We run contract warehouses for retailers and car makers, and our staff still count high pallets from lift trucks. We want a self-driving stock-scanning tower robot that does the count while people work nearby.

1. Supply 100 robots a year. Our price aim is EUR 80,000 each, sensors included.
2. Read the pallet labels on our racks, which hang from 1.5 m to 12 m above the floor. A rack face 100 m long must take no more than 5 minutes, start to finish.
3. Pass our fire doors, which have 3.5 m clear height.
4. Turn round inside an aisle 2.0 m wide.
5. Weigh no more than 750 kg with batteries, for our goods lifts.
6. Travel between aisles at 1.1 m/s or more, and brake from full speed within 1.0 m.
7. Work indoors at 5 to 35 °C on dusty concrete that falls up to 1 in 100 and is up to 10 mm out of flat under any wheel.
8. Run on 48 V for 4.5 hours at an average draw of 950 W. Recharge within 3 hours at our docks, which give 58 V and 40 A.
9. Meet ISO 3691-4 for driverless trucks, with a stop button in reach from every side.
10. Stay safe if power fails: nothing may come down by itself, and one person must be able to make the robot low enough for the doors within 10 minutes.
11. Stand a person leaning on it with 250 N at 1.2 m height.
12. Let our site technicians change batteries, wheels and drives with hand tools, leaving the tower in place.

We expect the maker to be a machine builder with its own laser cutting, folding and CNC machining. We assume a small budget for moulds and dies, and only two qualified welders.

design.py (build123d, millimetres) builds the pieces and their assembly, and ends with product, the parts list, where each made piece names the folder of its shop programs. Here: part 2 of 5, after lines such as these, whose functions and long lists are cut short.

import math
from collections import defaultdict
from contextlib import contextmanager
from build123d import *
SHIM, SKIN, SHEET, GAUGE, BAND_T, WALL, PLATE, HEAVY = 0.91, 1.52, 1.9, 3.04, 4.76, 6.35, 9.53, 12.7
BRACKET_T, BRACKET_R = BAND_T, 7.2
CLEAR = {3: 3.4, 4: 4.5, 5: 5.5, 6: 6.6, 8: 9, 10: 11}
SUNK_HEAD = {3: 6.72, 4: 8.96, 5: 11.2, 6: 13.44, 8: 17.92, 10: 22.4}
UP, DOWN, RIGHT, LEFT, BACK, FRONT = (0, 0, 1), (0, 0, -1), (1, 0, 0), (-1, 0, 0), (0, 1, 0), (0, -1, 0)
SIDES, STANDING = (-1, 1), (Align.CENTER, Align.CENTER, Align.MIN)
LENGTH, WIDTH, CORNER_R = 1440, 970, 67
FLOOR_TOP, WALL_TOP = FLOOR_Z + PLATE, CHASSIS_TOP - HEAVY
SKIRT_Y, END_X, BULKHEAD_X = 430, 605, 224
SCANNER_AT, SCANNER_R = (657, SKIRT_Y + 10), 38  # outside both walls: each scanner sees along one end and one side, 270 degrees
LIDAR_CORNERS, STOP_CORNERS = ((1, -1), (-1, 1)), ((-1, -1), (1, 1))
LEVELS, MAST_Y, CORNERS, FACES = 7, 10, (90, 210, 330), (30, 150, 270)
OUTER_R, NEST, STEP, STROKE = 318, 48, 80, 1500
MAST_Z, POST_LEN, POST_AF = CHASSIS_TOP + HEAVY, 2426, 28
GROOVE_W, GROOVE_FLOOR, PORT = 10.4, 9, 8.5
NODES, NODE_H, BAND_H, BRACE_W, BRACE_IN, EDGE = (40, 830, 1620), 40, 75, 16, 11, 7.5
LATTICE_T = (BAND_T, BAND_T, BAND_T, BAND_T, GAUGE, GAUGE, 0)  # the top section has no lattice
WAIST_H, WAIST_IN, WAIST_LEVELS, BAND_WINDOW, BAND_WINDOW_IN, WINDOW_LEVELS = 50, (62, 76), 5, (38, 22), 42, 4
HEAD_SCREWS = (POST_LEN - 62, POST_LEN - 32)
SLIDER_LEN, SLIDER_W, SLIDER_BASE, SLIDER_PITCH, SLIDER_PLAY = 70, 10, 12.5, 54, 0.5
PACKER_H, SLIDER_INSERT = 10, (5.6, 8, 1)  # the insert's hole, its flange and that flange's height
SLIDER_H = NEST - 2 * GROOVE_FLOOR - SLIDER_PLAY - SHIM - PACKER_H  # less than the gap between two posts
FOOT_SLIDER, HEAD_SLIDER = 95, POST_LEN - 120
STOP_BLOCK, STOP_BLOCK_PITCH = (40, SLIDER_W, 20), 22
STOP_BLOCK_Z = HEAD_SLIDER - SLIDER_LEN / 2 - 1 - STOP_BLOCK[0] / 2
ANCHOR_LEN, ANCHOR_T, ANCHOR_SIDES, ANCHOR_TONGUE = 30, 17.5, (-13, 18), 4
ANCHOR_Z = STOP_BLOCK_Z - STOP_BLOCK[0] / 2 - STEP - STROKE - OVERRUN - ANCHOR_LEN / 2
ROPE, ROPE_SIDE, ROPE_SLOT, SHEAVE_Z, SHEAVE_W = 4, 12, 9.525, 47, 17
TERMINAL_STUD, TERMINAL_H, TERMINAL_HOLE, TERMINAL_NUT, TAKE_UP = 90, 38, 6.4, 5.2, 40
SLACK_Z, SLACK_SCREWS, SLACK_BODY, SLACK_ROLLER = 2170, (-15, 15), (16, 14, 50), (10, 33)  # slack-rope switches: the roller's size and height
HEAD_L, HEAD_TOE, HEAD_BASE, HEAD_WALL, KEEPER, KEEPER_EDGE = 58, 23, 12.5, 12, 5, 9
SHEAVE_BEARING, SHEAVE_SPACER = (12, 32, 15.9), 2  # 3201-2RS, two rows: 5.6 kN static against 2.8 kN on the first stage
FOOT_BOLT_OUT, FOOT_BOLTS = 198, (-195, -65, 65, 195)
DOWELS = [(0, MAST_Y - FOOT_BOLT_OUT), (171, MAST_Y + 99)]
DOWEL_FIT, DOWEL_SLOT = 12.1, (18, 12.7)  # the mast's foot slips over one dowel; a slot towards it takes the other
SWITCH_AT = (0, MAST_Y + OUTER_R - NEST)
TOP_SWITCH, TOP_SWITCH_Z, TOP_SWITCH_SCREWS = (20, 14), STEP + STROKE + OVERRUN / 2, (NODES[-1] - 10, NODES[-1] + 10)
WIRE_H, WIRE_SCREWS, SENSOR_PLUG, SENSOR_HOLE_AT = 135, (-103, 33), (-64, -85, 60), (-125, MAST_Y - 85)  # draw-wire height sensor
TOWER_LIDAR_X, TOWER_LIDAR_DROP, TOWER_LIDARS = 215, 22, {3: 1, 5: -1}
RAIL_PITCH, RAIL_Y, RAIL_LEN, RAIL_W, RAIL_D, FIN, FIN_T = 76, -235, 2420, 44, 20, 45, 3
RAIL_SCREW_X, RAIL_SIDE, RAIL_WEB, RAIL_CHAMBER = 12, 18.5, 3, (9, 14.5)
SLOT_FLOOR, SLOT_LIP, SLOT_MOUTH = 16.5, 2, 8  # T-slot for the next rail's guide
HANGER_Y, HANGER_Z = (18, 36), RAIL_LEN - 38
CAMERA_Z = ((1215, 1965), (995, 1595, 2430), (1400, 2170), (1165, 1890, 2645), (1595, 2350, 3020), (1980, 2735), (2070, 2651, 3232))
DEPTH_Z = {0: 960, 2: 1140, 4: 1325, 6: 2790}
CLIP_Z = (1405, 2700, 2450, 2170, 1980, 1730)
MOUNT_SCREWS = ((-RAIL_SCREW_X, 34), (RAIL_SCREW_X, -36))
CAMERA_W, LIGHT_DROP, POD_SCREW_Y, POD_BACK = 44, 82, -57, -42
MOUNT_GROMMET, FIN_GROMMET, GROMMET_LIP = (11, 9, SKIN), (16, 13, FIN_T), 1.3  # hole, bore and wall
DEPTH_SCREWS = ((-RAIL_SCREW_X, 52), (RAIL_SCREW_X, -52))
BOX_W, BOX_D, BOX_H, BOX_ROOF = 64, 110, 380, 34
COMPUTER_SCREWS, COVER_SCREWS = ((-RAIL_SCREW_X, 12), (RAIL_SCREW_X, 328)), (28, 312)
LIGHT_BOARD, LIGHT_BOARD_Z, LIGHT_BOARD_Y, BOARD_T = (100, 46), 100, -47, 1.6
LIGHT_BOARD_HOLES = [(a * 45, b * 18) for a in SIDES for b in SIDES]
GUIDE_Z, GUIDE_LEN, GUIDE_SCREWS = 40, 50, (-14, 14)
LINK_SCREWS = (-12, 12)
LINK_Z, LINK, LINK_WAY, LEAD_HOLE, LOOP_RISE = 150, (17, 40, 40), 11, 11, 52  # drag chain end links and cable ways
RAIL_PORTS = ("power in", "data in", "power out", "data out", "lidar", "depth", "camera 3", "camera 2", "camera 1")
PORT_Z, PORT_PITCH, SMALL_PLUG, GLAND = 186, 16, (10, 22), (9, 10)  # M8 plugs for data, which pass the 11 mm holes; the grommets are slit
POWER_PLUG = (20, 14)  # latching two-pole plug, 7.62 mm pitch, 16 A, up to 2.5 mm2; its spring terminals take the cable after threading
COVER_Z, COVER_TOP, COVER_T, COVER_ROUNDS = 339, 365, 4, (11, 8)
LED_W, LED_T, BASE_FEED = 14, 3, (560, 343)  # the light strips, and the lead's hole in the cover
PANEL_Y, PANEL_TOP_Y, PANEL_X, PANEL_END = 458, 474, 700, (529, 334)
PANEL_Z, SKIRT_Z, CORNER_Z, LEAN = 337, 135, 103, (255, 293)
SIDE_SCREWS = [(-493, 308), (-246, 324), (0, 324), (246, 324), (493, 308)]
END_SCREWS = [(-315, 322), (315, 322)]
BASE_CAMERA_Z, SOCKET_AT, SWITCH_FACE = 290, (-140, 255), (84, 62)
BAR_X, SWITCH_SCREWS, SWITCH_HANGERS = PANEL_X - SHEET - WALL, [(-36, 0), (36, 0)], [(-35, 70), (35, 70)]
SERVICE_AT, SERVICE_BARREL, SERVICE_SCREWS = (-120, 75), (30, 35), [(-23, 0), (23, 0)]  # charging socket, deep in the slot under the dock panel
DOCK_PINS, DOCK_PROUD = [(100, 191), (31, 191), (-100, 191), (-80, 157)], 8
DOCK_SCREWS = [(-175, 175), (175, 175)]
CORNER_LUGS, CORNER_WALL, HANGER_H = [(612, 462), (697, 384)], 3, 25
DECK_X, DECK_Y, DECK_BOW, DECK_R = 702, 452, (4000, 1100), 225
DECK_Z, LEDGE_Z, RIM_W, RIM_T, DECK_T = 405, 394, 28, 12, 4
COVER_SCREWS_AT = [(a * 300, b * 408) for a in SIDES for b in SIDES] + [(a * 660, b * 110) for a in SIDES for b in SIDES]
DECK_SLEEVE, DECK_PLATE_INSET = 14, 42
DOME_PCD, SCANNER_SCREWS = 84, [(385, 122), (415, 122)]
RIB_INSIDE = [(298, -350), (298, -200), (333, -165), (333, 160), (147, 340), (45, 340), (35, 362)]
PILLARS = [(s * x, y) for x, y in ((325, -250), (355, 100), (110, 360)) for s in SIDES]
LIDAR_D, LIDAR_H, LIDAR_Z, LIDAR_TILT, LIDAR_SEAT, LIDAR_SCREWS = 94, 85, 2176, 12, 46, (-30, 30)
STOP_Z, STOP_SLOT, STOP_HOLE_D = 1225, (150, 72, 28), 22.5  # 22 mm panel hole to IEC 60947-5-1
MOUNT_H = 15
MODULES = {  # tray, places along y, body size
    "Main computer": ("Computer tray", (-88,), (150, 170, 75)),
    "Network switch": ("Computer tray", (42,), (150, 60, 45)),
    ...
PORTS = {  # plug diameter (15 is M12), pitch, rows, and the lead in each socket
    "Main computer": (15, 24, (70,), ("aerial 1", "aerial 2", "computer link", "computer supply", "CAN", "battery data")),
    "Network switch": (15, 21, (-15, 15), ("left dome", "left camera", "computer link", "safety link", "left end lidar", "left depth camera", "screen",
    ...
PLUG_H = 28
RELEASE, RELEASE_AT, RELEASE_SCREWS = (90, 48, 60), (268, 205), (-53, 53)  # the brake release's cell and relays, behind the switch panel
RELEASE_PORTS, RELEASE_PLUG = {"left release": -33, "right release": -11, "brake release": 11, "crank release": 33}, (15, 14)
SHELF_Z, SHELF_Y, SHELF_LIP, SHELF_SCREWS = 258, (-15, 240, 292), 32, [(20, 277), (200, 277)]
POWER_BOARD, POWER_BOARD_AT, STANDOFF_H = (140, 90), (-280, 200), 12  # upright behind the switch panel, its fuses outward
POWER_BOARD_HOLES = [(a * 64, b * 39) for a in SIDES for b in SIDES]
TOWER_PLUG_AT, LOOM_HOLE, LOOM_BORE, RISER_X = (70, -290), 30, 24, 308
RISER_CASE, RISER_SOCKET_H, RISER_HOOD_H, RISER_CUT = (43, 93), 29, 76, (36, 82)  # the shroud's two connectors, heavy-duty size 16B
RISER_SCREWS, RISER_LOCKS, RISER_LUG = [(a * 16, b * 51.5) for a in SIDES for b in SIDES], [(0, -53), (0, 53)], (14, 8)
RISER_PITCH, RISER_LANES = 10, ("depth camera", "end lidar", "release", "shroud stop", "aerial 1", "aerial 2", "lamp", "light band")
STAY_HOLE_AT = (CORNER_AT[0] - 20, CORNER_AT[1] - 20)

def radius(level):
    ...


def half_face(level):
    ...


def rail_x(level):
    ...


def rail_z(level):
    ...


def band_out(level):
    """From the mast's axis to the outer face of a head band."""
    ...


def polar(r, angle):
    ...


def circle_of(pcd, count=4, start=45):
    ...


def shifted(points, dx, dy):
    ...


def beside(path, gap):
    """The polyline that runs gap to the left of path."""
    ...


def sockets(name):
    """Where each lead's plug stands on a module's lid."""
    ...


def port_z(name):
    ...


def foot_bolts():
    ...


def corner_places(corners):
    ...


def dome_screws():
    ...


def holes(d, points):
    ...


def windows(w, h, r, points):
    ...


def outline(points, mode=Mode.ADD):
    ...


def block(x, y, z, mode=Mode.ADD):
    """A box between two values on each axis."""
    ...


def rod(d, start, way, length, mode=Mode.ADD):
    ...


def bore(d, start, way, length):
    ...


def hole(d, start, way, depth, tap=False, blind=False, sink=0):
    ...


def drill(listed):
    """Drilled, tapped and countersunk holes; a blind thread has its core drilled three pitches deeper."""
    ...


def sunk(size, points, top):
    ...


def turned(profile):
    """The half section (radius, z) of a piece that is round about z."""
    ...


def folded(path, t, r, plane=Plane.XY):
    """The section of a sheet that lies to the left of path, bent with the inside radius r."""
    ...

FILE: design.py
def make_rubber_mount():
    with BuildPart() as p:
        rod(20, (0, 0, 0), UP, MOUNT_H)
        rod(6, (0, 0, 0), DOWN, 8)
        bore(6, (0, 0, MOUNT_H), DOWN, 9)
    return p.part


def make_module(name):
    """A cased unit with a mounting ear at each end and cooling ribs; each socket and its plug are part of it"""
    length, width, height = MODULES[name][2]
    with BuildPart() as p:
        with BuildSketch():
            RectangleRounded(length + 24, 24, 4)
            holes(CLEAR[4], [(s * (length / 2 + 6), 0) for s in SIDES])
        extrude(amount=3)
        Box(length, width, height, align=STANDING)
        with Locations(*[(0, s * width / 2, z) for s in SIDES for z in range(10, height - 5, 10)]):
            Box(length, 6, 5, mode=Mode.SUBTRACT)
        with Locations(*on_level(sockets(name).values(), height)):
            Cylinder(PORTS[name][0] / 2, PLUG_H, align=STANDING)
    return p.part


def make_loom_shelf():
    """The middle rope runs over it; the cables that cross the middle of the base are tied up under it."""
    near, far, tip = SHELF_Y
    path = [(-BULKHEAD_X, SHELF_Z + SHELF_LIP), (-BULKHEAD_X, SHELF_Z), (BULKHEAD_X, SHELF_Z), (BULKHEAD_X, SHELF_Z + SHELF_LIP)]
    with BuildPart() as p:
        extrude(folded(path, GAUGE, GAUGE, Plane.XZ.offset(-near)), amount=near - far)
        with BuildSketch(Plane.XY.offset(SHELF_Z)):
            outline(shifted([(-90, far), (90, far), (40, tip), (-40, tip)], -ROPE_SIDE, 0))
        extrude(amount=GAUGE)
        with BuildSketch(Plane.XY.offset(SHELF_Z)):
            with Locations(*[(s * x, (near + far) / 2) for s in SIDES for x in (70, 170)]), GridLocations(0, 24, 1, 10):
                SlotOverall(24, 6)  # for cable ties
        extrude(amount=GAUGE, mode=Mode.SUBTRACT)
        for y, z in SHELF_SCREWS:
            bore(CLEAR[5], (-BULKHEAD_X, y, z), RIGHT, 2 * BULKHEAD_X)
    return p.part


def make_brake_release():
    width, height, depth = RELEASE
    with BuildPart() as p:
        with BuildSketch():
            RectangleRounded(width + 32, 24, 4)
            holes(CLEAR[5], [(x, 0) for x in RELEASE_SCREWS])
        extrude(amount=SHEET)
        Box(width, height, depth, align=STANDING)
        for x in RELEASE_PORTS.values():
            rod(RELEASE_PLUG[0], (x, height / 2, depth / 2), BACK, RELEASE_PLUG[1])
    return p.part


RELEASE_BUTTON_DEPTH = 45


def make_release_button():
    """Its key frees it; it springs back when the hand lets go."""
    with BuildPart() as p:
        revolve(turned([(0, -RELEASE_BUTTON_DEPTH), (10.5, -RELEASE_BUTTON_DEPTH), (10.5, -20), (11, -20), (11, 0), (15, 0), (15, 6), (14, 7),
                        (11, 7), (11, 10), (0, 10)]), Axis.Z)
        block((-1, 1), (-4, 4), (5, 10), Mode.SUBTRACT)
    return p.part


def board(size, fixings):
    with BuildPart() as p:
        with BuildSketch():
            RectangleRounded(*size, 3)
            holes(3.2, fixings)
        extrude(amount=BOARD_T)
    return p.part


def make_power_board():
    return board(POWER_BOARD, POWER_BOARD_HOLES)


def make_light_board():
    return board(LIGHT_BOARD, LIGHT_BOARD_HOLES)


def make_hexagon_spacer(size, flats, height):
    with BuildPart() as p:
        with BuildSketch():
            RegularPolygon(flats / 2, 6, major_radius=False)
        extrude(amount=height)
        rod(size, (0, 0, 0), DOWN, size + 3)
        bore(size, (0, 0, height), DOWN, size + 5)
    return p.part


def scanner_threads():
    return [hole(5, (END_X - SCANNER_AT[0], y - SCANNER_AT[1], z), RIGHT, 10, tap=True) for y, z in SCANNER_SCREWS]


def make_safety_scanner():
    with BuildPart() as p:
        with BuildSketch(Plane.XY.offset(98)) as s:
            back, foot = END_X - SCANNER_AT[0], SCANNER_SCREWS[0][0] - 15 - SCANNER_AT[1]
            outline([(back, foot), (SCANNER_R, foot), (SCANNER_R, SCANNER_R), (back, SCANNER_R)])
            fillet(s.vertices().group_by(Axis.X)[-1], SCANNER_R)
        extrude(amount=44)
        revolve(turned([(0, 50), (29, 50), (31, 56), (36, 90), (SCANNER_R - 1, 90), (SCANNER_R - 1, 98), (0, 98)]), Axis.Z)
        drill(scanner_threads())
    return p.part


def make_dock_contacts():
    reach = PANEL_X - END_X
    with BuildPart() as p:
        block((-150, 150), (142, 208), (45, 75))
        for s, (y, z) in zip(SIDES, DOCK_SCREWS):
            block((s * 134, s * 150), (z - 20, z + 20), (0, 45))
            block((s * 134, y + s * 13), (z - 20, z + 20), (0, 6))
            bore(CLEAR[6], (y, z, 0), UP, 6)
        for y, z in DOCK_PINS:
            rod(18, (-y, z, 75), UP, reach + DOCK_PROUD - 75)
    return p.part


def make_service_socket():
    d, length = SERVICE_BARREL
    with BuildPart() as p:
        with BuildSketch():
            RectangleRounded(60, 36, 5)
            holes(CLEAR[4], SERVICE_SCREWS)
        extrude(amount=4)
        rod(d, (0, 0, 0), DOWN, length)
        rod(d + 4, (0, 0, 4), UP, 12)  # its cap
    return p.part


def make_switch_bracket():
    """Hangs the isolator behind the end bar, so that the switch panel comes off without a lead."""
    with BuildPart() as p:
        with BuildSketch():
            with Locations((0, 22)):
                RectangleRounded(100, 124, 6)
            windows(60, 50, 1, [(0, 0)])
            holes(3, SWITCH_SCREWS)
            holes(5, SWITCH_HANGERS)
        extrude(amount=BAND_T)
    return p.part


def make_main_switch():
    with BuildPart() as p:
        with BuildSketch():
            RectangleRounded(*SWITCH_FACE, 5)
            holes(CLEAR[3], SWITCH_SCREWS)
        extrude(amount=3)
        block((-29, 29), (-24, 24), (-50, 0))
        rod(34, (0, 0, 3), UP, 3)
        block((-4, 4), (-16, 16), (6, 14))
    return p.part


def base_camera_threads():
    return [hole(3, (s * 17, 0, 0), DOWN, 8, tap=True) for s in SIDES]


def make_base_camera():
    with BuildPart() as p:
        block((-22, 22), (-16, 16), (-28, 0))
        rod(16, (0, 0, 0), UP, WALL + 1)
        drill(base_camera_threads())
    return p.part


def make_tower_plug():
    with BuildPart() as p:
        with BuildSketch():
            RectangleRounded(104, 40, 5)
            holes(CLEAR[5], [(s * 45, 0) for s in SIDES])
        extrude(amount=5)
        with BuildSketch(Plane.XZ) as s:
            outline([(-36, 5), (36, 5), (36, 92), (5, 92), (-36, 62)])
            fillet(s.vertices().group_by(Axis.Y)[-1], 8)
        extrude(amount=18, both=True)
    return p.part


RISER_INSERT = (34, 80, 18)


def riser_threads():
    return [hole(5, (x, y, RISER_SOCKET_H), DOWN, 16, tap=True) for x, y in RISER_LOCKS]


def make_shroud_socket():
    width, length = RISER_CASE
    with BuildPart() as p:
        with BuildSketch():
            RectangleRounded(width, length + 28, 5)
            holes(CLEAR[4], RISER_SCREWS)
        extrude(amount=5)
        with BuildSketch():
            RectangleRounded(width, length, 5)
            with Locations(*RISER_LOCKS):
                Circle(RISER_LUG[0] / 2)
        extrude(amount=RISER_SOCKET_H)
        with BuildSketch(Plane.XY.offset(RISER_SOCKET_H)):
            RectangleRounded(RISER_INSERT[0] + 0.4, RISER_INSERT[1] + 0.4, 3)
        extrude(amount=-RISER_INSERT[2] - 0.5, mode=Mode.SUBTRACT)
        drill(riser_threads())
    return p.part


def make_shroud_plug():
    """The hood hangs on the shroud's leads, each in a gland; two screws lock it on its socket."""
    with BuildPart() as p:
        with BuildSketch():
            RectangleRounded(*RISER_CASE, 5)
        extrude(amount=RISER_HOOD_H)
        with BuildSketch():
            SlotCenterToCenter(math.dist(*RISER_LOCKS), RISER_LUG[0], rotation=90)
            holes(CLEAR[5], RISER_LOCKS)
        extrude(amount=RISER_LUG[1])
        with BuildSketch():
            RectangleRounded(*RISER_INSERT[:2], 3)
        extrude(amount=-RISER_INSERT[2])
        with BuildSketch(Plane.XY.offset(RISER_HOOD_H)), GridLocations(0, RISER_PITCH, 1, len(RISER_LANES)):
            Circle(GLAND[0] / 2)
        extrude(amount=GLAND[1])
    return p.part


# ================================================================ covers of the base
def make_side_panel():
    path = [(-SKIRT_Y - 3, SKIRT_Z), (-PANEL_Y, SKIRT_Z), (-PANEL_Y, LEAN[0]), (-PANEL_TOP_Y, LEAN[1]), (-PANEL_TOP_Y, PANEL_Z)]
    with BuildPart() as p:
        extrude(folded(path[::-1], SHEET, SHEET, Plane.YZ), amount=PANEL_END[0], both=True)
        for x, z in SIDE_SCREWS:
            bore(CLEAR[5], (x, -PANEL_TOP_Y, z), BACK, SHEET)
    return p.part


def end_panel(dock):
    with BuildPart() as p:
        extrude(folded([(PANEL_Z, 0), (CORNER_Z, 0), (CORNER_Z, END_X + 3 - PANEL_X)], SHEET, SHEET, Plane.YZ), amount=PANEL_END[1], both=True)
        with BuildSketch():
            with Locations(*END_SCREWS):
                Circle(CLEAR[5] / 2)
            with Locations((0, BASE_CAMERA_Z)):
                Circle(10)
            if dock:
                with Locations(*[(-y, z) for y, z in DOCK_PINS]):
                    Circle(10.5)
            else:
                with Locations(SOCKET_AT):
                    RectangleRounded(SWITCH_FACE[0] + 2, SWITCH_FACE[1] + 2, 6)
        extrude(amount=-SHEET, mode=Mode.SUBTRACT)
    return p.part


def make_dock_panel():
    return end_panel(True)


def make_switch_panel():
    return end_panel(False)


CORNER_LEVELS = ((CORNER_Z, PANEL_Y), (LEAN[0], PANEL_Y), (LEAN[1], PANEL_TOP_Y), (PANEL_Z, PANEL_TOP_Y))
LUG_TOP = WALL_TOP - HANGER_H


def corner_section(z, panel_y, back=None):
    """The wall of a corner cover in plan, or with back all that lies between its outside and those points."""
    x, y = LENGTH / 2 - 2, WIDTH / 2 - 2
    path = [(PANEL_X, PANEL_END[1] + 1), (x, 372), (x, y), (600, y), (PANEL_END[0] + 1, panel_y)]
    inner = beside(path, CORNER_WALL)
    with BuildSketch(Plane.XY.offset(z)) as s:
        outline([*path, *(back or inner[::-1])])
        for point, r in [(path[2], CORNER_R - 2)] + [(inner[2], CORNER_R - 2 - CORNER_WALL)] * (not back):
            fillet(s.vertices().sort_by_distance((*point, 0))[0], r)
    return s.sketch


def make_corner_stay():
    """Stands 1 mm behind a corner cover and takes a kick off its lugs"""
    x, y, first = LENGTH / 2 - CORNER_WALL - 3, WIDTH / 2 - CORNER_WALL - 3, PANEL_END[1] + 11
    with BuildPart() as p:
        with BuildSketch() as s:
            outline([(END_X, first), (PANEL_X, first), (x, 373), (x, y), (END_X, y)])
            fillet(s.vertices().sort_by_distance((x, y, 0))[0], CORNER_R - CORNER_WALL - 3)
            holes(LOOM_HOLE, [STAY_HOLE_AT])
        extrude(amount=BAND_T / 2, both=True)
    return p.part


def corner_holes(side):
    return [hole(CLEAR[5], (x, side * y, LUG_TOP + 0.2), DOWN, CORNER_WALL + 0.4) for x, y in CORNER_LUGS]


def corner_lug(x, y):
    """Tapers along the mould's pull, the corner's diagonal"""
    with BuildPart() as p:
        for along in (-12, 50):
            grow = 2 * along * math.tan(math.radians(0.55))
            with BuildSketch(Plane(origin=(x, y, LUG_TOP - CORNER_WALL / 2), x_dir=(-1, 1, 0), z_dir=(1, 1, 0)).offset(along)):
                Rectangle(20 + grow, CORNER_WALL + grow)
        loft()
        extrude(corner_section(LUG_TOP - 10, PANEL_TOP_Y, [(PANEL_END[0], PANEL_END[1])]), amount=20, mode=Mode.INTERSECT)
    return p.part


def corner_cover(side, drilled=True):
    with BuildPart() as p:
        loft([corner_section(*level) for level in CORNER_LEVELS], ruled=True)
        with BuildSketch(Plane.XZ):
            outline([(520, CORNER_Z), (595, CORNER_Z), (535, SKIRT_Z), (520, SKIRT_Z)])
        extrude(amount=-WIDTH, mode=Mode.SUBTRACT)
        add([corner_lug(*lug) for lug in CORNER_LUGS])
        drill(corner_holes(1) * drilled)
        if side < 0:
            mirror(about=Plane.XZ, mode=Mode.REPLACE)
    return p.part


def make_corner_cover_a():
    return corner_cover(1)


def make_corner_cover_b():
    return corner_cover(-1)


def deck_outline(inset, z=0):
    """Two pairs of shallow arcs, joined by round corners."""
    with BuildSketch(Plane.XY.offset(z)) as s:
        Rectangle(2 * LENGTH, 2 * WIDTH)
        for side in SIDES:
            with Locations((0, side * (DECK_Y - DECK_BOW[0]))):
                Circle(DECK_BOW[0] - inset, mode=Mode.INTERSECT)
            with Locations(Location((side * (DECK_X - DECK_BOW[1]), 0), 90)):
                Circle(DECK_BOW[1] - inset, mode=Mode.INTERSECT)
        fillet(s.vertices(), DECK_R - inset)
    return s.sketch


def cover_outline(inset, z):
    """The top cover's skirt at a height; it has 3 degrees of draft and leaves room for the light strip."""
    less = inset + LED_T + (z - COVER_Z) * math.tan(math.radians(3))
    with BuildSketch(Plane.XY.offset(z)) as s:
        RectangleRounded(LENGTH - 2 * less, WIDTH - 2 * less, CORNER_R - less)
    return s.sketch


def cover_form(inset, below=0):
    """The top cover's outer shape, or with inset the tool under it."""
    with BuildPart() as p:
        loft([cover_outline(inset, z) for z in (COVER_Z - below, COVER_TOP - inset)], ruled=True)
        fillet(p.edges().group_by(Axis.Z)[-1], COVER_ROUNDS[inset > 0])
    return p.part


COVER_OPENING = 58


def cover_holes():
    listed = [(CLEAR[5], [*COVER_SCREWS_AT, *dome_screws()]), (STOP_HOLE_D, corner_places(STOP_CORNERS)), (24, corner_places(LIDAR_CORNERS))]
    feed = hole(5, (BASE_FEED[0], WIDTH / 2 - LED_T, BASE_FEED[1]), FRONT, COVER_T + 1)
    return [feed] + [hole(d, (x, y, COVER_TOP), DOWN, COVER_T) for d, points in listed for x, y in points]


def make_top_cover():
    with BuildPart() as p:
        add(cover_form(0))
        add(cover_form(COVER_T, 1), mode=Mode.SUBTRACT)
        extrude(deck_outline(COVER_OPENING, COVER_Z), amount=50, mode=Mode.SUBTRACT)
        drill(cover_holes())
    return p.part


def make_base_light():
    """Runs round the top cover's skirt; its ends meet beside its lead."""
    with BuildPart() as p:
        for inset, mode in ((-LED_T, Mode.ADD), (0, Mode.SUBTRACT)):
            loft([cover_outline(inset, z) for z in (COVER_Z, COVER_Z + LED_W)], ruled=True, mode=mode)
        block((BASE_FEED[0] + 8, BASE_FEED[0] + 9), (0, WIDTH), (COVER_Z, COVER_TOP), Mode.SUBTRACT)
    return p.part


def deck_form(inset, below=0):
    """The deck's outer shape, or with inset the tool under it: a band, a ledge for the rim, a raised middle."""
    slope = math.tan(math.radians(3))
    with BuildPart() as p:
        for edge, low, high, rounds in ((7, COVER_TOP - below, LEDGE_Z - inset, (11, 8)), (RIM_W + 2, LEDGE_Z - inset, DECK_Z - inset, (9, 5.6))):
            start = edge + inset - below * slope * (low < COVER_TOP)
            loft([deck_outline(start, low), deck_outline(start + (high - low) * slope, high)], ruled=True)
            fillet(p.edges().group_by(Axis.Z)[-1], rounds[inset > 0])
    return p.part


def deck_opening():
    with BuildSketch() as s:
        side = [(RIB_INSIDE[0][0] - 3, RIB_INSIDE[0][1] - 2), *[(x - 3 * (y < 0), y) for x, y in RIB_INSIDE[1:]]]
        outline([*side, *[(-x, y) for x, y in side[::-1]]])
        fillet(s.vertices(), 8)
    return s.sketch


def deck_holes():
    return [hole(DECK_SLEEVE, (x, y, DECK_Z), DOWN, DECK_T) for x, y in PILLARS]


def make_deck():
    with BuildPart() as p:
        add(deck_form(0))
        add(deck_form(DECK_T, 1), mode=Mode.SUBTRACT)
        extrude(deck_opening(), amount=DECK_Z + 1, mode=Mode.SUBTRACT)
        drill(deck_holes())
    return p.part


def make_deck_plate():
    """Lies on the pillars, close under the deck"""
    with BuildPart() as p:
        with BuildSketch():
            add(deck_outline(DECK_PLATE_INSET))
            add(deck_opening(), mode=Mode.SUBTRACT)
            holes(CLEAR[8], PILLARS)
        extrude(amount=BAND_T)
    return p.part


RIM_ROUND, TAPE_W, TAPE_T = 5, 6, 1.5


def make_deck_rim():
    with BuildPart() as p:
        extrude(deck_outline(0), amount=RIM_T)
        fillet(p.edges().group_by(Axis.Z)[-1], RIM_ROUND)
        extrude(deck_outline(RIM_W), amount=RIM_T, mode=Mode.SUBTRACT)
    return p.part


def make_rim_tape():
    """Bonds the rim to the deck's ledge"""
    with BuildPart() as p:
        extrude(deck_outline(RIM_W - TAPE_W), amount=TAPE_T)
        extrude(deck_outline(RIM_W), amount=TAPE_T, mode=Mode.SUBTRACT)
    return p.part


def make_dome_lidar():
    with BuildPart() as p:
        with BuildSketch(Plane.XZ):
            with BuildLine():
                Polyline((0, 100), (0, 0), (51, 0), (51, 50), (48, 54), (38, 54), (38, 62))
                RadiusArc((38, 62), (0, 100), -38)
            make_face()
        revolve(axis=Axis.Z)
        for x, y in circle_of(DOME_PCD, 3, 270):
            bore(CLEAR[5], (x, y, 0), UP, 8)
            bore(10, (x, y, 8), UP, 80)
        for angle in range(30, 390, 40):  # cooling slots
            with BuildSketch(Plane(origin=(*polar(51, angle), 27), x_dir=UP, z_dir=(*polar(1, angle), 0))):
                SlotOverall(28, 9)
            extrude(amount=-6, mode=Mode.SUBTRACT)
    return p.part


def make_stop_button():
    with BuildPart() as p:
        revolve(turned([(0, -45), (10.5, -45), (10.5, -20), (11, -20), (11, 0), (15, 0), (15, 16), (12, 16), (12, 22), (20, 28), (20, 38), (16, 42), (0, 43)]),
                Axis.Z)
    return p.part


def make_stop_collar():
    with BuildPart() as p:
        revolve(turned([(11.2, 0), (32, 0), (32, 2), (22, 6), (11.2, 6)]), Axis.Z)
    return p.part


def make_stop_nut():
    with BuildPart() as p:
        with BuildSketch():
            RegularPolygon(14, 6, major_radius=False)
            holes(22, [(0, 0)])
        extrude(amount=-6)
    return p.part


# ================================================================ mast
def post_section():
    """A hexagon with a slider groove on its inner and outer flats, two lightening grooves and a screw port."""
    with BuildSketch() as s:
        RegularPolygon(POST_AF / 2, 6, major_radius=False, rotation=30)
        with PolarLocations(POST_AF / 2, 2):
            Rectangle(POST_AF - 2 * GROOVE_FLOOR, GROOVE_W, mode=Mode.SUBTRACT)
        with PolarLocations(POST_AF / 2, 2, 120, 240):
            Rectangle(8, 6, mode=Mode.SUBTRACT)
        fillet(s.vertices(), 0.4)
        holes(PORT, [(0, 0)])
    return s.sketch


def post_holes():
    listed = [hole(5, (*polar(POST_AF / 2, a), z), (*polar(-1, a), 0), POST_AF / 2 - 3, tap=True) for a in (-60, 60) for z in (*NODES, *HEAD_SCREWS)]
    for side, z in ((-1, FOOT_SLIDER), (1, HEAD_SLIDER)):  # a slider's screws lie flush in the groove behind it
        listed += [hole(CLEAR[4], (side * GROOVE_FLOOR, 0, z + s * SLIDER_PITCH / 2), (-side, 0, 0), 2 * GROOVE_FLOOR, sink=SUNK_HEAD[4]) for s in SIDES]
    across = [(5, STOP_BLOCK_Z + s * STOP_BLOCK_PITCH / 2) for s in SIDES] + [(4, SLACK_Z + dz) for dz in SLACK_SCREWS] + [(10, ANCHOR_Z)]
    listed += [hole(d, (GROOVE_FLOOR, 0, z), LEFT, 2 * GROOVE_FLOOR, tap=True) for d, z in across]
    return listed + [hole(10, (0, 0, z), way, 26, tap=True) for z, way in ((0, UP), (POST_LEN, DOWN))]


def make_post():
    with BuildPart() as p:
        extrude(post_section(), amount=POST_LEN)
        drill(post_holes())
    return p.part


LINER_SCREW_Z = round((NODES[-1] + NODE_H / 2 + POST_LEN - BAND_H) / 2)


def make_lattice(level):
    """One face of a section: three cross bands and an X brace in each bay; the top brace ends in pads under the head band."""
    half, pad = half_face(level), BRACE_IN + BRACE_W / 2 + EDGE
    bands = [(z - NODE_H / 2, z + NODE_H / 2) for z in NODES] + [(POST_LEN - BAND_H, POST_LEN)]
    with BuildPart() as p:
        with BuildSketch():
            with Locations(*[(0, z) for z in NODES]):
                RectangleRounded(2 * (half + EDGE), NODE_H, 4)
            with Locations(*[(s * (half + EDGE - pad / 2 - 1), POST_LEN - BAND_H / 2) for s in SIDES]):
                RectangleRounded(pad + 2, BAND_H, 1)
            for (_, low), (high, _) in zip(bands, bands[1:]):
                for s in SIDES:
                    x = s * (half - BRACE_IN)
                    outline([(x - BRACE_W / 2, low - 1), (x + BRACE_W / 2, low - 1), (BRACE_W / 2 - x, high + 1), (-BRACE_W / 2 - x, high + 1)])
                with Locations((0, (low + high) / 2)):
                    RectangleRounded(44, 70, 8)
            holes(CLEAR[5], [(s * half, z) for s in SIDES for z in (*NODES, *HEAD_SCREWS)])
            if level == 0:
                holes(3, [(0, LINER_SCREW_Z)])
                holes(CLEAR[4], [(half_face(1), z) for z in TOP_SWITCH_SCREWS])
        extrude(amount=LATTICE_T[level])
    return p.part


BRACKET_H, BRACKET_FOOT, BRACKET_SCREW, BRACKET_PITCH = 68, 34, 22, 32
BRACKET_Z = POST_LEN - BAND_H / 2


def bracket_root(level):
    """Where a rail bracket's web leaves the head band."""
    return min(rail_x(level) - FIN_T / 2, half_face(level) - 37)


def make_head_band(level):
    half = half_face(level)
    fixings = [bracket_root(level) - BRACKET_SCREW] * (level < LEVELS - 1) + [TOWER_LIDARS.get(level, 0) * BRACKET_SCREW] * (level in TOWER_LIDARS)
    with BuildPart() as p:
        with BuildSketch():
            with Locations((0, BRACKET_Z)):
                RectangleRounded(2 * (half + EDGE), BAND_H, 4)
            for s in SIDES * (level < WAIST_LEVELS):
                (wide, narrow), edge, waist = (half - x for x in WAIST_IN), BRACKET_Z + s * BAND_H / 2, BRACKET_Z + s * WAIST_H / 2
                outline([(-wide, edge), (wide, edge), (narrow, waist), (-narrow, waist)], Mode.SUBTRACT)
            if level < WINDOW_LEVELS:
                with Locations(*[(s * (half - BAND_WINDOW_IN), BRACKET_Z) for s in SIDES]):
                    SlotOverall(*BAND_WINDOW, rotation=90, mode=Mode.SUBTRACT)
            holes(CLEAR[5], [(s * half, z) for s in SIDES for z in HEAD_SCREWS])
            holes(4, [(x, BRACKET_Z + s * BRACKET_PITCH / 2) for x in fixings for s in SIDES])
        extrude(amount=BAND_T)
    return p.part


def make_tie_plate():
    with BuildPart() as p:
        with BuildSketch():
            RectangleRounded(2 * (half_face(LEVELS - 1) + EDGE), NODE_H, 4)
            holes(CLEAR[5], [(s * half_face(LEVELS - 1), 0) for s in SIDES])
        extrude(amount=GAUGE)
    return p.part


SLIDER_PAD = SLIDER_PITCH - 16


def slider_holes():
    return [hole(SLIDER_INSERT[0], (s * SLIDER_PITCH / 2, 0, SLIDER_BASE), DOWN, SLIDER_BASE) for s in SIDES]


def make_slider():
    """Runs dry in the groove of the next post. With the mast a little raised its screws stand clear of the other posts;
    packer and shim are pushed along their groove, and it comes out sideways between the posts"""
    with BuildPart() as p:
        block((-SLIDER_LEN / 2, SLIDER_LEN / 2), (-SLIDER_W / 2, SLIDER_W / 2), (0, SLIDER_BASE))
        block((-SLIDER_PAD / 2, SLIDER_PAD / 2), (-SLIDER_W / 2, SLIDER_W / 2), (0, SLIDER_H))
        chamfer(p.edges().filter_by(Axis.Y).group_by(Axis.Z)[-1], 1)
        drill(slider_holes())
    return p.part


def make_slider_insert():
    """Stands on the packer, so the screw clamps metal to metal; its flange holds the slider down"""
    d, flange, height = SLIDER_INSERT
    with BuildPart() as p:
        revolve(turned([(2, 0), (d / 2 - 0.2, 0), (d / 2 + 0.05, 0.5), (d / 2 + 0.05, SLIDER_BASE), (flange / 2, SLIDER_BASE),
                        (flange / 2, SLIDER_BASE + height), (2, SLIDER_BASE + height)]), Axis.Z)
    return p.part


def packer_holes():
    return [hole(CLEAR[4], (s * SLIDER_PITCH / 2, 0, PACKER_H), DOWN, PACKER_H) for s in SIDES]


def make_slider_packer():
    """Stands in the post's groove, under a slider"""
    with BuildPart() as p:
        Box(SLIDER_LEN, SLIDER_W, PACKER_H, align=STANDING)
        drill(packer_holes())
    return p.part


def make_slider_shim():
    """Each section is screwed together in a triangular jig; then its shims are chosen, from 0.3 to 1.52 thick, for the sliders' play"""
    with BuildPart() as p:
        with BuildSketch():
            RectangleRounded(SLIDER_LEN, SLIDER_W - 0.6, 1)
            holes(CLEAR[4], [(s * SLIDER_PITCH / 2, 0) for s in SIDES])
        extrude(amount=SHIM)
    return p.part


def stop_block_holes():
    return [hole(CLEAR[5], (s * STOP_BLOCK_PITCH / 2, 0, STOP_BLOCK[2]), DOWN, STOP_BLOCK[2]) for s in SIDES]


def make_stop_block():
    """Sits in the post's groove and meets the next section's anchor before that reaches the slider"""
    with BuildPart() as p:
        Box(*STOP_BLOCK, align=STANDING)
        drill(stop_block_holes())
    return p.part


ANCHOR_ROPE = ((NEST - POST_AF) / 2, ROPE_SIDE)


def anchor_section():
    """Its tongue lies in the post's groove and takes the rope's twist."""
    (near, far), tongue = ANCHOR_SIDES, SLIDER_W / 2
    with BuildSketch() as s:
        outline([(-ANCHOR_TONGUE, -tongue), (0, -tongue), (0, near), (ANCHOR_T, near), (ANCHOR_T, far), (0, far), (0, tongue), (-ANCHOR_TONGUE, tongue)])
        fillet(s.vertices(), 0.4)
    return s.sketch


def anchor_holes():
    return [hole(CLEAR[10], (ANCHOR_T, 0, 0), LEFT, ANCHOR_T + ANCHOR_TONGUE, sink=SUNK_HEAD[10]),
            hole(TERMINAL_HOLE, (*ANCHOR_ROPE, ANCHOR_LEN / 2), DOWN, ANCHOR_LEN)]


def make_rope_anchor():
    """Holds a rope's terminal between two nuts, beside the sliders' track, where a spanner reaches them through the lattice"""
    with BuildPart() as p:
        extrude(anchor_section(), amount=ANCHOR_LEN / 2, both=True)
        drill(anchor_holes())
    return p.part


HEAD_FACE = ROPE_SIDE + SHEAVE_BEARING[2] / 2 + SHEAVE_SPACER


def head_section():
    """The roof stands 1 mm over the sheave and keeps a slack rope in its groove."""
    back, roof = HEAD_FACE + HEAD_WALL, STEP - KEEPER
    with BuildSketch() as s:
        outline([(-HEAD_TOE, 0), (back, 0), (back, STEP), (KEEPER_EDGE, STEP), (KEEPER_EDGE, roof), (HEAD_FACE, roof), (HEAD_FACE, HEAD_BASE), (-HEAD_TOE, HEAD_BASE)])
        fillet(s.vertices(), 0.5)
    return s.sketch


def head_holes():
    listed = [hole(CLEAR[10], (0, 0, 0), UP, HEAD_BASE), hole(12, (0, HEAD_FACE + HEAD_WALL, SHEAVE_Z), FRONT, HEAD_WALL, tap=True)]
    return listed + [hole(TERMINAL_HOLE, (s * NEST / 2, -ROPE_SIDE, 0), UP, HEAD_BASE) for s in SIDES]

def make_head_block():
    """Carries a sheave on a post's top, anchors the next rope, and is the rest for the next section."""
    with BuildPart() as p:
        with BuildSketch(Plane.YZ):
            add(head_section())
        extrude(amount=HEAD_L / 2, both=True)
        with BuildSketch():  # open slots: a made-up rope is laid in from the side
            with Locations(*[(s * (NEST + HEAD_L) / 2, ROPE_SIDE) for s in SIDES]):
                SlotCenterToCenter(HEAD_L, ROPE_SLOT)
        extrude(amount=HEAD_BASE, mode=Mode.SUBTRACT)
        drill(head_holes())
    return p.part


SHEAVE_SEAT, SHEAVE_R, SHEAVE_ROOT = SHEAVE_BEARING[1] / 2 - 0.01, NEST / 2 + 3, (NEST - ROPE) / 2
SHEAVE_PROFILE = [(13.5, -SHEAVE_W / 2 - 1), (SHEAVE_R, -SHEAVE_W / 2 - 1), (SHEAVE_R, SHEAVE_W / 2),
                  (SHEAVE_SEAT + 0.4, SHEAVE_W / 2), (SHEAVE_SEAT, SHEAVE_W / 2 - 0.4),
                  (SHEAVE_SEAT, -SHEAVE_BEARING[2] / 2), (13.5, -SHEAVE_BEARING[2] / 2)]
SHEAVE_GROOVE = 2.6  # passes the buried tail of a splice


def make_sheave():
    with BuildPart() as p:
        revolve(turned(SHEAVE_PROFILE), Axis.Z)
        with BuildSketch(Plane.XZ):
            with Locations((SHEAVE_ROOT + 10, 0)):
                SlotOverall(20, 2 * SHEAVE_GROOVE)
        revolve(axis=Axis.Z, mode=Mode.SUBTRACT)
    return p.part


FORK_W, FORK_GAP, FORK_BASE, FORK_PIN, FORK_PIN_Z, EYE_R, EYE_T = 11, 6.4, 5, 5, 13, 9, 6


def make_rope_terminal():
    """A fork on a long stud, which sets the rope's length. Its pin holds the rope's spliced eye on a thimble; all in one piece"""
    middle = FORK_BASE + 0.6 + EYE_R
    with BuildPart() as p:
        with BuildSketch(Plane.XZ):
            Rectangle(FORK_W, FORK_PIN_Z, align=(Align.CENTER, Align.MIN))
            with Locations((0, FORK_PIN_Z)):
                Circle(FORK_W / 2)
        extrude(amount=FORK_W / 2, both=True)
        block((-FORK_W, FORK_W), (-FORK_GAP / 2, FORK_GAP / 2), (FORK_BASE, TERMINAL_H), Mode.SUBTRACT)
        with BuildSketch(Plane.XZ):
            with Locations((0, middle)):
                Circle(EYE_R)
            outline([(-8.5, middle + 2), (8.5, middle + 2), (2.5, TERMINAL_H), (-2.5, TERMINAL_H)])
            holes(8, [(0, middle)])
        extrude(amount=EYE_T / 2, both=True)
        rod(FORK_PIN, (0, -FORK_W / 2, FORK_PIN_Z), BACK, FORK_W)
        rod(6, (0, 0, 0), DOWN, TERMINAL_STUD)
    return p.part


SLACK_SEAT = POST_AF / 2 + SLACK_BODY[0] - 4


def make_slack_switch():
    """Its sprung roller leans on a hoist rope, and opens the contacts when that rope gives way"""
    (depth, width, length), (d, rise), x = SLACK_BODY, SLACK_ROLLER, POST_AF / 2
    y = ROPE_SIDE - (ROPE + d) / 2
    with BuildPart() as p:
        block((x, x + depth), (y - width, y), (-length / 2, length / 2))
        block((x + 1, x + 3), (y - 4, y + 2), (0, rise + 3))
        rod(d, (x + 3, y, rise), RIGHT, depth - 3)
        for z in SLACK_SCREWS:
            bore(CLEAR[4], (x, 0, z), RIGHT, depth)
            bore(7.5, (SLACK_SEAT, 0, z), RIGHT, depth)
    return p.part


def angle_screws(level):
    return [(rail_x(level) - FIN_T / 2 - BRACKET_SCREW, RAIL_Y + y) for y in HANGER_Y]


def post_centres(level):
    return shifted([polar(radius(level), a) for a in CORNERS], 0, MAST_Y)


def switch_screws():
    return shifted([(-24, -26), (24, -26)], *SWITCH_AT)


def make_mast_foot():
    """A triangular ring under the fixed section"""
    cut = OUTER_R + POST_AF / 2 + 3
    spread = (FOOT_BOLT_OUT + 17 - cut / 2) / math.cos(math.radians(30))
    with BuildPart() as p:
        with BuildSketch() as s:
            outline([(polar(cut, a)[0] + polar(v, a + 90)[0], MAST_Y + polar(cut, a)[1] + polar(v, a + 90)[1]) for a in CORNERS for v in (-spread, spread)])
            outline([(-266, -190), (-266, RAIL_Y - 2), (-222, RAIL_Y - 2), (-190, -190)])
            outline(shifted([polar(215, a) for a in CORNERS], 0, MAST_Y), Mode.SUBTRACT)
            fillet(s.vertices(), 8)
            holes(CLEAR[10], foot_bolts())
            holes(DOWEL_FIT, DOWELS[:1])
            with Locations(DOWELS[1]):
                SlotOverall(*DOWEL_SLOT, rotation=math.degrees(math.atan2(DOWELS[1][1] - DOWELS[0][1], DOWELS[1][0] - DOWELS[0][0])), mode=Mode.SUBTRACT)
            holes(5, [*angle_screws(0), *switch_screws()])
        extrude(amount=HEAVY)
        drill(mast_foot_sinks())
    return p.part


def mast_foot_sinks():
    return [hole(CLEAR[10], (x, y, 0), UP, HEAVY, sink=SUNK_HEAD[10]) for x, y in post_centres(0)]


def make_end_switch():
    with BuildPart() as p:
        block((-30, 30), (-34, -18), (0, 5))
        block((-16, 16), (-34, 16), (0, STEP - 3))
        for x, y in shifted(switch_screws(), -SWITCH_AT[0], -SWITCH_AT[1]):
            bore(CLEAR[5], (x, y, 0), UP, 5)
    return p.part


def top_switch_threads():
    return [hole(4, (0, z, 0), DOWN, 8, tap=True) for z in TOP_SWITCH_SCREWS]


def make_top_switch():
    """Senses a post of the first section, and opens as that post's foot rises past it."""
    width, depth = TOP_SWITCH
    with BuildPart() as p:
        block((-width / 2, width / 2), (TOP_SWITCH_Z - width / 2, NODES[-1] + NODE_H / 2), (-depth, 0))
        drill(top_switch_threads())
    return p.part


def make_height_sensor():
    """Its wire runs up the mast's axis to the top arm: 2.8 m stowed, 11.9 m at the hard stops."""
    (left, right), (x, y, z) = WIRE_SCREWS, SENSOR_PLUG
    with BuildPart() as p:
        with BuildSketch(Plane.XZ.offset(-35)):
            with Locations(((left + right) / 2, z)):
                RectangleRounded(2 * z, 2 * z, 15)
        extrude(amount=95)
        block((left - 7, right + 7), (-15, 15), (0, 5))
        rod(12, (0, 0, WIRE_H), DOWN, 25)
        rod(52, ((left + right) / 2, -60, z), FRONT, 44)  # encoder
        rod(15, (x, y, z), RIGHT, 10)
        for x in WIRE_SCREWS:
            bore(CLEAR[5], (x, 0, 0), UP, 5)
    return p.part


WIRE_STUD = 10


def make_wire_stud():
    with BuildPart() as p:
        with BuildSketch():
            RegularPolygon(4, 6, major_radius=False)
        extrude(amount=-WIRE_STUD)
        rod(5, (0, 0, 0), UP, WIRE_STUD)
    return p.part


def top_arm_sinks():
    return sunk(10, post_centres(LEVELS - 1), HEAVY)


def make_top_arm():
    """Caps the top section and reaches out to its rail."""
    x = rail_x(LEVELS - 1)
    with BuildPart() as p:
        with BuildSketch():
            with Locations((0, MAST_Y)):
                Circle(62)
            outline([(-25, -30), (x - 42, RAIL_Y + 20), (x - 36, RAIL_Y), (x + 4, RAIL_Y), (x + 4, RAIL_Y + FIN + 6), (40, 40)])
            holes(5, [*angle_screws(LEVELS - 1), (0, MAST_Y)])
            for k in range(4):
                holes(36 - 4 * k, [(66 + 36 * k, -55 - 37 * k)])
        extrude(amount=HEAVY)
        drill(top_arm_sinks())
    return p.part


def make_liner():
    half, top = half_face(0) + EDGE, POST_LEN - BAND_H - 2
    with BuildPart() as p:
        with BuildSketch():
            outline([(-half, 4), (half, 4), (half, top), (95 - half, top), (95 - half, top - 250), (-half, top - 250)])
            holes(CLEAR[5], [(s * half_face(0), z) for s in SIDES for z in NODES])
            holes(CLEAR[3], [(0, LINER_SCREW_Z)])
        extrude(amount=SHEET)
    return p.part


def lidar_bracket_path(level):
    """In plan, for a lidar that looks along +x: the flange on the band, the web, the flange under the lidar."""
    x, y = polar(band_out(level), FACES[0])
    dx, dy = polar(BRACKET_FOOT, FACES[0] + 90)
    return [(x + dx, y + dy), (x, y), (TOWER_LIDAR_X - BRACKET_T, y), (TOWER_LIDAR_X - BRACKET_T, y - 92)]


def make_lidar_bracket(level):
    path = lidar_bracket_path(level)
    lift = TOWER_LIDARS[level] * (BAND_H / 2 - TOWER_LIDAR_DROP)
    x, y = path[1]
    with BuildPart() as p:
        extrude(folded(path, BRACKET_T, BRACKET_R), amount=BRACKET_H / 2, both=True)
        for s in SIDES:
            dx, dy = polar(BRACKET_SCREW, FACES[0] + 90)
            bore(CLEAR[4], (x + dx, y + dy, s * BRACKET_PITCH / 2), (*polar(1, FACES[0]), 0), BRACKET_T)
        for dy in LIDAR_SCREWS:
            bore(CLEAR[5], (TOWER_LIDAR_X, y - 50 + dy, lift), LEFT, BRACKET_T)
        bore(14, (TOWER_LIDAR_X, y - 50, lift), LEFT, BRACKET_T)
        with BuildSketch(Plane.XZ):
            with Locations(((x + TOWER_LIDAR_X) / 2, 0)):
                SlotOverall(TOWER_LIDAR_X - x - 55, 34)
        extrude(amount=-y - 2 * BRACKET_T, mode=Mode.SUBTRACT)
    return p.part


def lidar_threads():
    return [hole(5, (x, 0, 0), UP, 10, tap=True) for x in LIDAR_SCREWS]


def make_lidar():
    r = LIDAR_D / 2
    with BuildPart() as p:
        revolve(turned([(0, 0), (r, 0), (r, 24), (r - 8, 24), (r - 8, 66), (r, 66), (r, LIDAR_H - 4), (r - 4, LIDAR_H), (0, LIDAR_H)]), Axis.Z)
        drill(lidar_threads())
    return p.part


def make_lidar_window():
    r = LIDAR_D / 2
    with BuildPart() as p:
        revolve(turned([(r - 8, 24), (r - 1, 24), (r - 1, 66), (r - 8, 66)]), Axis.Z)
    return p.part


# ================================================================ scanning rails
def rail_section():
    """Two chambers either side of a cable groove, a seat for its guide on the left, a T-slot for the next one on the right, and a fin between the drag chains."""
    with BuildSketch() as s:
        outline([(-RAIL_W / 2, -RAIL_D), (RAIL_W / 2, -RAIL_D), (RAIL_W / 2, 0), (-RAIL_W / 2, 0)])
        outline([(-FIN_T / 2, 0), (FIN_T / 2, 0), (FIN_T / 2, FIN), (-FIN_T / 2, FIN)])
        outline([(-7, -RAIL_D), (7, -RAIL_D), (7, -RAIL_WEB), (-7, -RAIL_WEB)], Mode.SUBTRACT)
        near, far = RAIL_CHAMBER
        for left, right, front, back in ((-far, -near, -16, -3), (near, far, -16, -3),
                                         (-RAIL_W, -RAIL_SIDE, -17, -3), (SLOT_FLOOR, RAIL_W / 2 - SLOT_LIP, -17, -3),
                                         (SLOT_FLOOR, RAIL_W, -(RAIL_D + SLOT_MOUTH) / 2, (SLOT_MOUTH - RAIL_D) / 2)):
            outline([(left, front), (right, front), (right, back), (left, back)], Mode.SUBTRACT)
        fillet(s.vertices(), 0.4)
    return s.sketch


def rail_heights(level):
    """Cameras, depth sensor and cable clip of a rail, from its foot."""
    foot = rail_z(level)
    return [z - foot for z in CAMERA_Z[level]], [DEPTH_Z[level] - foot] if level in DEPTH_Z else [], [z - foot for z in CLIP_Z[level:level + 1]]


def rail_links(level):
    """Drag chain end links: (side of the fin, height)."""
    return [(-1, LINK_Z)] * (level > 0) + [(1, z) for z in rail_heights(level)[2]]


def lead_heights(level):
    """Where cables pass the rail's web: from the rail below, to the one above, and to a lidar."""
    used = ["power in", "data in"] * (level > 0) + ["power out", "data out"] * (level < LEVELS - 1) + ["lidar"] * (level in TOWER_LIDARS)
    return [port_z(name) for name in used]


ANGLE_FOOT_Z = RAIL_LEN - HANGER_Z - (rail_z(0) - MAST_Z)


def rail_holes(level):
    cameras, depths, clips = rail_heights(level)
    front = [(x, z + dz) for z in cameras for x, dz in MOUNT_SCREWS] + [(x, z + dz) for z in depths for x, dz in DEPTH_SCREWS]
    front += [(s * RAIL_SCREW_X, z) for z in clips for s in SIDES] + list(COMPUTER_SCREWS)
    listed = [hole(4, (x, -RAIL_D, z), BACK, 4, tap=True) for x, z in front]
    for dz in GUIDE_SCREWS * (level > 0):  # the guide's screw, and the way to its head
        listed += [hole(CLEAR[4], (-RAIL_SIDE, -RAIL_D / 2, GUIDE_Z + dz), RIGHT, RAIL_SIDE - RAIL_CHAMBER[1]),
                   hole(7.5, (SLOT_FLOOR, -RAIL_D / 2, GUIDE_Z + dz), LEFT, SLOT_FLOOR + RAIL_CHAMBER[0])]
    listed += [hole(3, (FIN_T / 2, FIN / 2, z + dz), LEFT, FIN_T, tap=True) for _, z in rail_links(level) for dz in LINK_SCREWS]
    listed += [hole(CLEAR[4], (FIN_T / 2, y, z), LEFT, FIN_T) for y in HANGER_Y for z in [HANGER_Z] + [ANGLE_FOOT_Z] * (level == 0)]
    listed += [hole(FIN_GROMMET[0], (FIN_T / 2, FIN / 2 + s * LINK_WAY, z + LOOP_RISE), LEFT, FIN_T) for z in clips for s in SIDES]
    return listed + [hole(LEAD_HOLE, (0, -RAIL_WEB, z), BACK, 22, blind=True) for z in lead_heights(level)]


def make_rail(level):
    with BuildPart() as p:
        extrude(rail_section(), amount=RAIL_LEN)
        drill(rail_holes(level))
    return p.part


EAR_LEVELS, EAR, EAR_Y = 4, (64, 72), RAIL_Y + BRACKET_T + 1


def rail_bracket_path(level):
    """In plan: from the rail back along the fin, across to the head band, and along it."""
    root, x, y = bracket_root(level), rail_x(level) - FIN_T / 2, MAST_Y - band_out(level)
    ear = [(x + EAR[0], EAR_Y)] * (level < EAR_LEVELS)
    crank = [(x, RAIL_Y + FIN + 15)] * (root < x - 10)
    root = root if crank else x
    return [*ear, (x, EAR_Y), *crank, (root, y), (root - BRACKET_FOOT, y)]


def make_rail_bracket(level):
    path = rail_bracket_path(level)
    x, (root, y), top = rail_x(level) - FIN_T / 2, path[-2], BAND_H / 2
    with BuildPart() as p:
        extrude(folded(path, BRACKET_T, BRACKET_R, Plane.XY.offset(-BRACKET_H / 2)), amount=BRACKET_H + EAR[1] * (level < EAR_LEVELS))
        if level < EAR_LEVELS:
            block((x - 10, x + 80), (RAIL_Y - 10, EAR_Y + BRACKET_R), (-BRACKET_H, top + 2), Mode.SUBTRACT)
            with BuildSketch(Plane.YZ):
                outline([(y + 5, BRACKET_H / 2), (y - 12, BRACKET_H / 2), (RAIL_Y + 32, BRACKET_H / 2 + EAR[1]), (y + 5, BRACKET_H / 2 + EAR[1])])
            extrude(amount=LENGTH, both=True, mode=Mode.SUBTRACT)
        for s in SIDES:
            bore(CLEAR[4], (bracket_root(level) - BRACKET_SCREW, y, s * BRACKET_PITCH / 2), FRONT, BRACKET_T)
        for dy in HANGER_Y:
            bore(4, (x, RAIL_Y + dy, HANGER_Z - RAIL_LEN + top), LEFT, BRACKET_T)
    return p.part


def angle_holes():
    return [hole(CLEAR[5], (-BRACKET_SCREW, y - sum(HANGER_Y) / 2, 0), UP, BRACKET_T) for y in HANGER_Y]


def make_rail_angle():
    with BuildPart() as p:
        extrude(folded([(-BRACKET_FOOT, 0), (0, 0), (0, 50)], BRACKET_T, BRACKET_R, Plane.XZ), amount=20, both=True)
        drill(angle_holes())
        for y in HANGER_Y:
            bore(4, (0, y - sum(HANGER_Y) / 2, RAIL_LEN - HANGER_Z), LEFT, BRACKET_T)
    return p.part


GUIDE_W, GUIDE_NECK_W, GUIDE_NECK_LEN = 13.4, SLOT_MOUTH - 0.8, 3.175
GUIDE_NECK = RAIL_PITCH - RAIL_SIDE - (RAIL_W - SLOT_LIP) / 2
GUIDE_REACH = RAIL_PITCH - RAIL_SIDE - SLOT_FLOOR - 0.5


def guide_holes():
    return [hole(4, (x, 0, 0), UP, 15, tap=True, blind=True) for x in GUIDE_SCREWS]


def make_rail_guide():
    """Its head runs in the neighbour's T-slot and holds the rail's foot in both directions"""
    with BuildPart() as p:
        block((-GUIDE_LEN / 2, GUIDE_LEN / 2), (-GUIDE_W / 2, GUIDE_W / 2), (0, GUIDE_REACH))
        for s in SIDES:
            block((-GUIDE_LEN, GUIDE_LEN), (s * GUIDE_NECK_W / 2, s * GUIDE_W),
                  (GUIDE_NECK - GUIDE_NECK_LEN / 2, GUIDE_NECK + GUIDE_NECK_LEN / 2), Mode.SUBTRACT)
        drill(guide_holes())
    return p.part


def make_cable_clip():
    with BuildPart() as p:
        with BuildSketch():
            RectangleRounded(50, 36, 5)
            holes(CLEAR[4], [(s * RAIL_SCREW_X, 0) for s in SIDES])
        extrude(amount=SHEET)
    return p.part


def make_chain_link():
    with BuildPart() as p:
        with BuildSketch():
            RectangleRounded(*LINK[1:], 4)
            holes(CLEAR[3], [(x, 0) for x in LINK_SCREWS])
        extrude(amount=LINK[0])
        for x in LINK_SCREWS:
            bore(6.5, (x, 0, LINK[0]), DOWN, 4)
        for s in SIDES:
            bore(10, (-LINK[1] / 2, s * LINK_WAY, LINK[0] / 2), RIGHT, LINK[1])
    return p.part


def make_camera_mount():
    x, tip = CAMERA_W / 2 + SKIN, -74
    with BuildPart() as p:
        extrude(folded([(-x, tip), (-x, -RAIL_D), (x, -RAIL_D), (x, tip)][::-1], SKIN, SKIN, Plane.XY.offset(-124)), amount=168)
        with BuildSketch(Plane.YZ):
            outline([(tip, 44), (-34, 44), (-34, 24), (tip, 24)])
            outline([(tip, -24), (-34, -24), (-34, -48), (tip, -64)])
            outline([(tip, -100), (-40, -124), (tip, -124)])
            with Locations((-39, 0), (-40, -LIGHT_DROP - 6)):
                RectangleRounded(14, 28, 3)
            with Locations(*[(POD_SCREW_Y, z) for z in (0, -LIGHT_DROP)]):
                Circle(CLEAR[4] / 2)
        extrude(amount=x, both=True, mode=Mode.SUBTRACT)
        for d, (dx, z) in [(CLEAR[4], at) for at in MOUNT_SCREWS] + [(MOUNT_GROMMET[0], (0, -dz)) for dz in (0, LIGHT_DROP)]:
            bore(d, (dx, -RAIL_D, z), FRONT, SKIN)
    return p.part


def make_grommet(d, inside, wall):
    lip, r = GROMMET_LIP, d / 2
    with BuildPart() as p:
        revolve(turned([(inside / 2, -lip), (r + lip, -lip), (r + lip, 0), (r, 0), (r, wall),
                        (r + lip, wall), (r + lip, wall + lip), (inside / 2, wall + lip)]), Axis.Z)
    return p.part


def make_push_grommet(d, inside, depth):
    """One lip only: it is pushed into its hole from the open side."""
    lip, r = GROMMET_LIP, d / 2
    with BuildPart() as p:
        revolve(turned([(inside / 2, -lip), (r + lip, -lip), (r + lip, 0), (r + 0.15, 0), (r + 0.15, depth), (inside / 2, depth)]), Axis.Z)
    return p.part


def side_threads():
    return [hole(4, (s * CAMERA_W / 2, POD_SCREW_Y, 0), (-s, 0, 0), 8, tap=True) for s in SIDES]


def make_camera():
    with BuildPart() as p:
        block((-CAMERA_W / 2, CAMERA_W / 2), (-74, POD_BACK), (-CAMERA_W / 2, CAMERA_W / 2))
        for d, y, length in ((30, -74, 8), (37, -82, 16), (43, -98, 12)):  # C-mount lens and its hood
            rod(d, (0, y, 0), FRONT, length)
        bore(36, (0, -110, 0), BACK, 7)
        rod(GLAND[0], (0, POD_BACK, 0), BACK, GLAND[1])  # its lead is moulded on
        drill(side_threads())
    return p.part


def make_strobe():
    with BuildPart() as p:
        with BuildSketch(Plane.YZ):
            outline([(POD_BACK, -16), (POD_BACK, 16), (-60, 18), (-92, 32), (-92, -32), (-60, -18)])
        extrude(amount=CAMERA_W / 2, both=True)
        block((-18, 18), (-92, -88), (-27, 27), Mode.SUBTRACT)
        rod(GLAND[0], (0, POD_BACK, 0), BACK, GLAND[1])
        drill(side_threads())
    return p.part


def make_strobe_lens():
    with BuildPart() as p:
        block((-18, 18), (-90, -88), (-27, 27))
        for x in (-9, 9):
            for z in (-18, 0, 18):
                rod(14, (x, -90, z), FRONT, 3)
    return p.part


def make_depth_sensor():
    with BuildPart() as p:
        with BuildSketch(Plane.XZ.offset(RAIL_D)):
            RectangleRounded(46, 120, 5)
            holes(CLEAR[4], DEPTH_SCREWS)
        extrude(amount=4)
        with BuildSketch(Plane.XZ.offset(RAIL_D)):
            RectangleRounded(52, 84, 8)
        extrude(amount=76)
        for z in (-24, 0, 24):
            bore(16, (0, -RAIL_D - 76, z), BACK, 2)
    return p.part


COMPUTER_FRONT, COMPUTER_BACK = SKIN - BOX_D, -54


def computer_threads():
    return [hole(4, (0, COMPUTER_FRONT, z), BACK, 8, tap=True) for z in COVER_SCREWS] + [hole(3, (x, LIGHT_BOARD_Y, LIGHT_BOARD_Z + z), FRONT, 7, tap=True)
                                                                                         for z, x in LIGHT_BOARD_HOLES]


def make_rail_computer():
    with BuildPart() as p:
        block((-26, 26), (COMPUTER_FRONT, COMPUTER_BACK), (20, 320))
        with Locations(*[(x, COMPUTER_FRONT, 170) for x in (-16, -8, 0, 8, 16)]):
            Box(3, 12, 260, mode=Mode.SUBTRACT)  # cooling fins
        for (x, z), end in zip(COMPUTER_SCREWS, (20, 316)):
            block((x - 5, x + 10) if x > 0 else (x - 10, x + 5), (COMPUTER_BACK, -RAIL_D), (end, end + 4))
            block((x - 5, x + 10) if x > 0 else (x - 10, x + 5), (-RAIL_D - 3, -RAIL_D), (z - 8, z + 8))
            bore(CLEAR[4], (x, -RAIL_D, z), FRONT, 3)
        for z, x in LIGHT_BOARD_HOLES:
            rod(6, (x, LIGHT_BOARD_Y, LIGHT_BOARD_Z + z), FRONT, 8)
        for name in RAIL_PORTS:  # each socket with its plug or cap
            with BuildSketch(Plane.XZ.offset(-COMPUTER_BACK)), Locations((0, port_z(name))):
                if name.startswith("power"):
                    Rectangle(*POWER_PLUG)
                else:
                    Circle(SMALL_PLUG[0] / 2)
            extrude(amount=-SMALL_PLUG[1])
        drill(computer_threads())
    return p.part
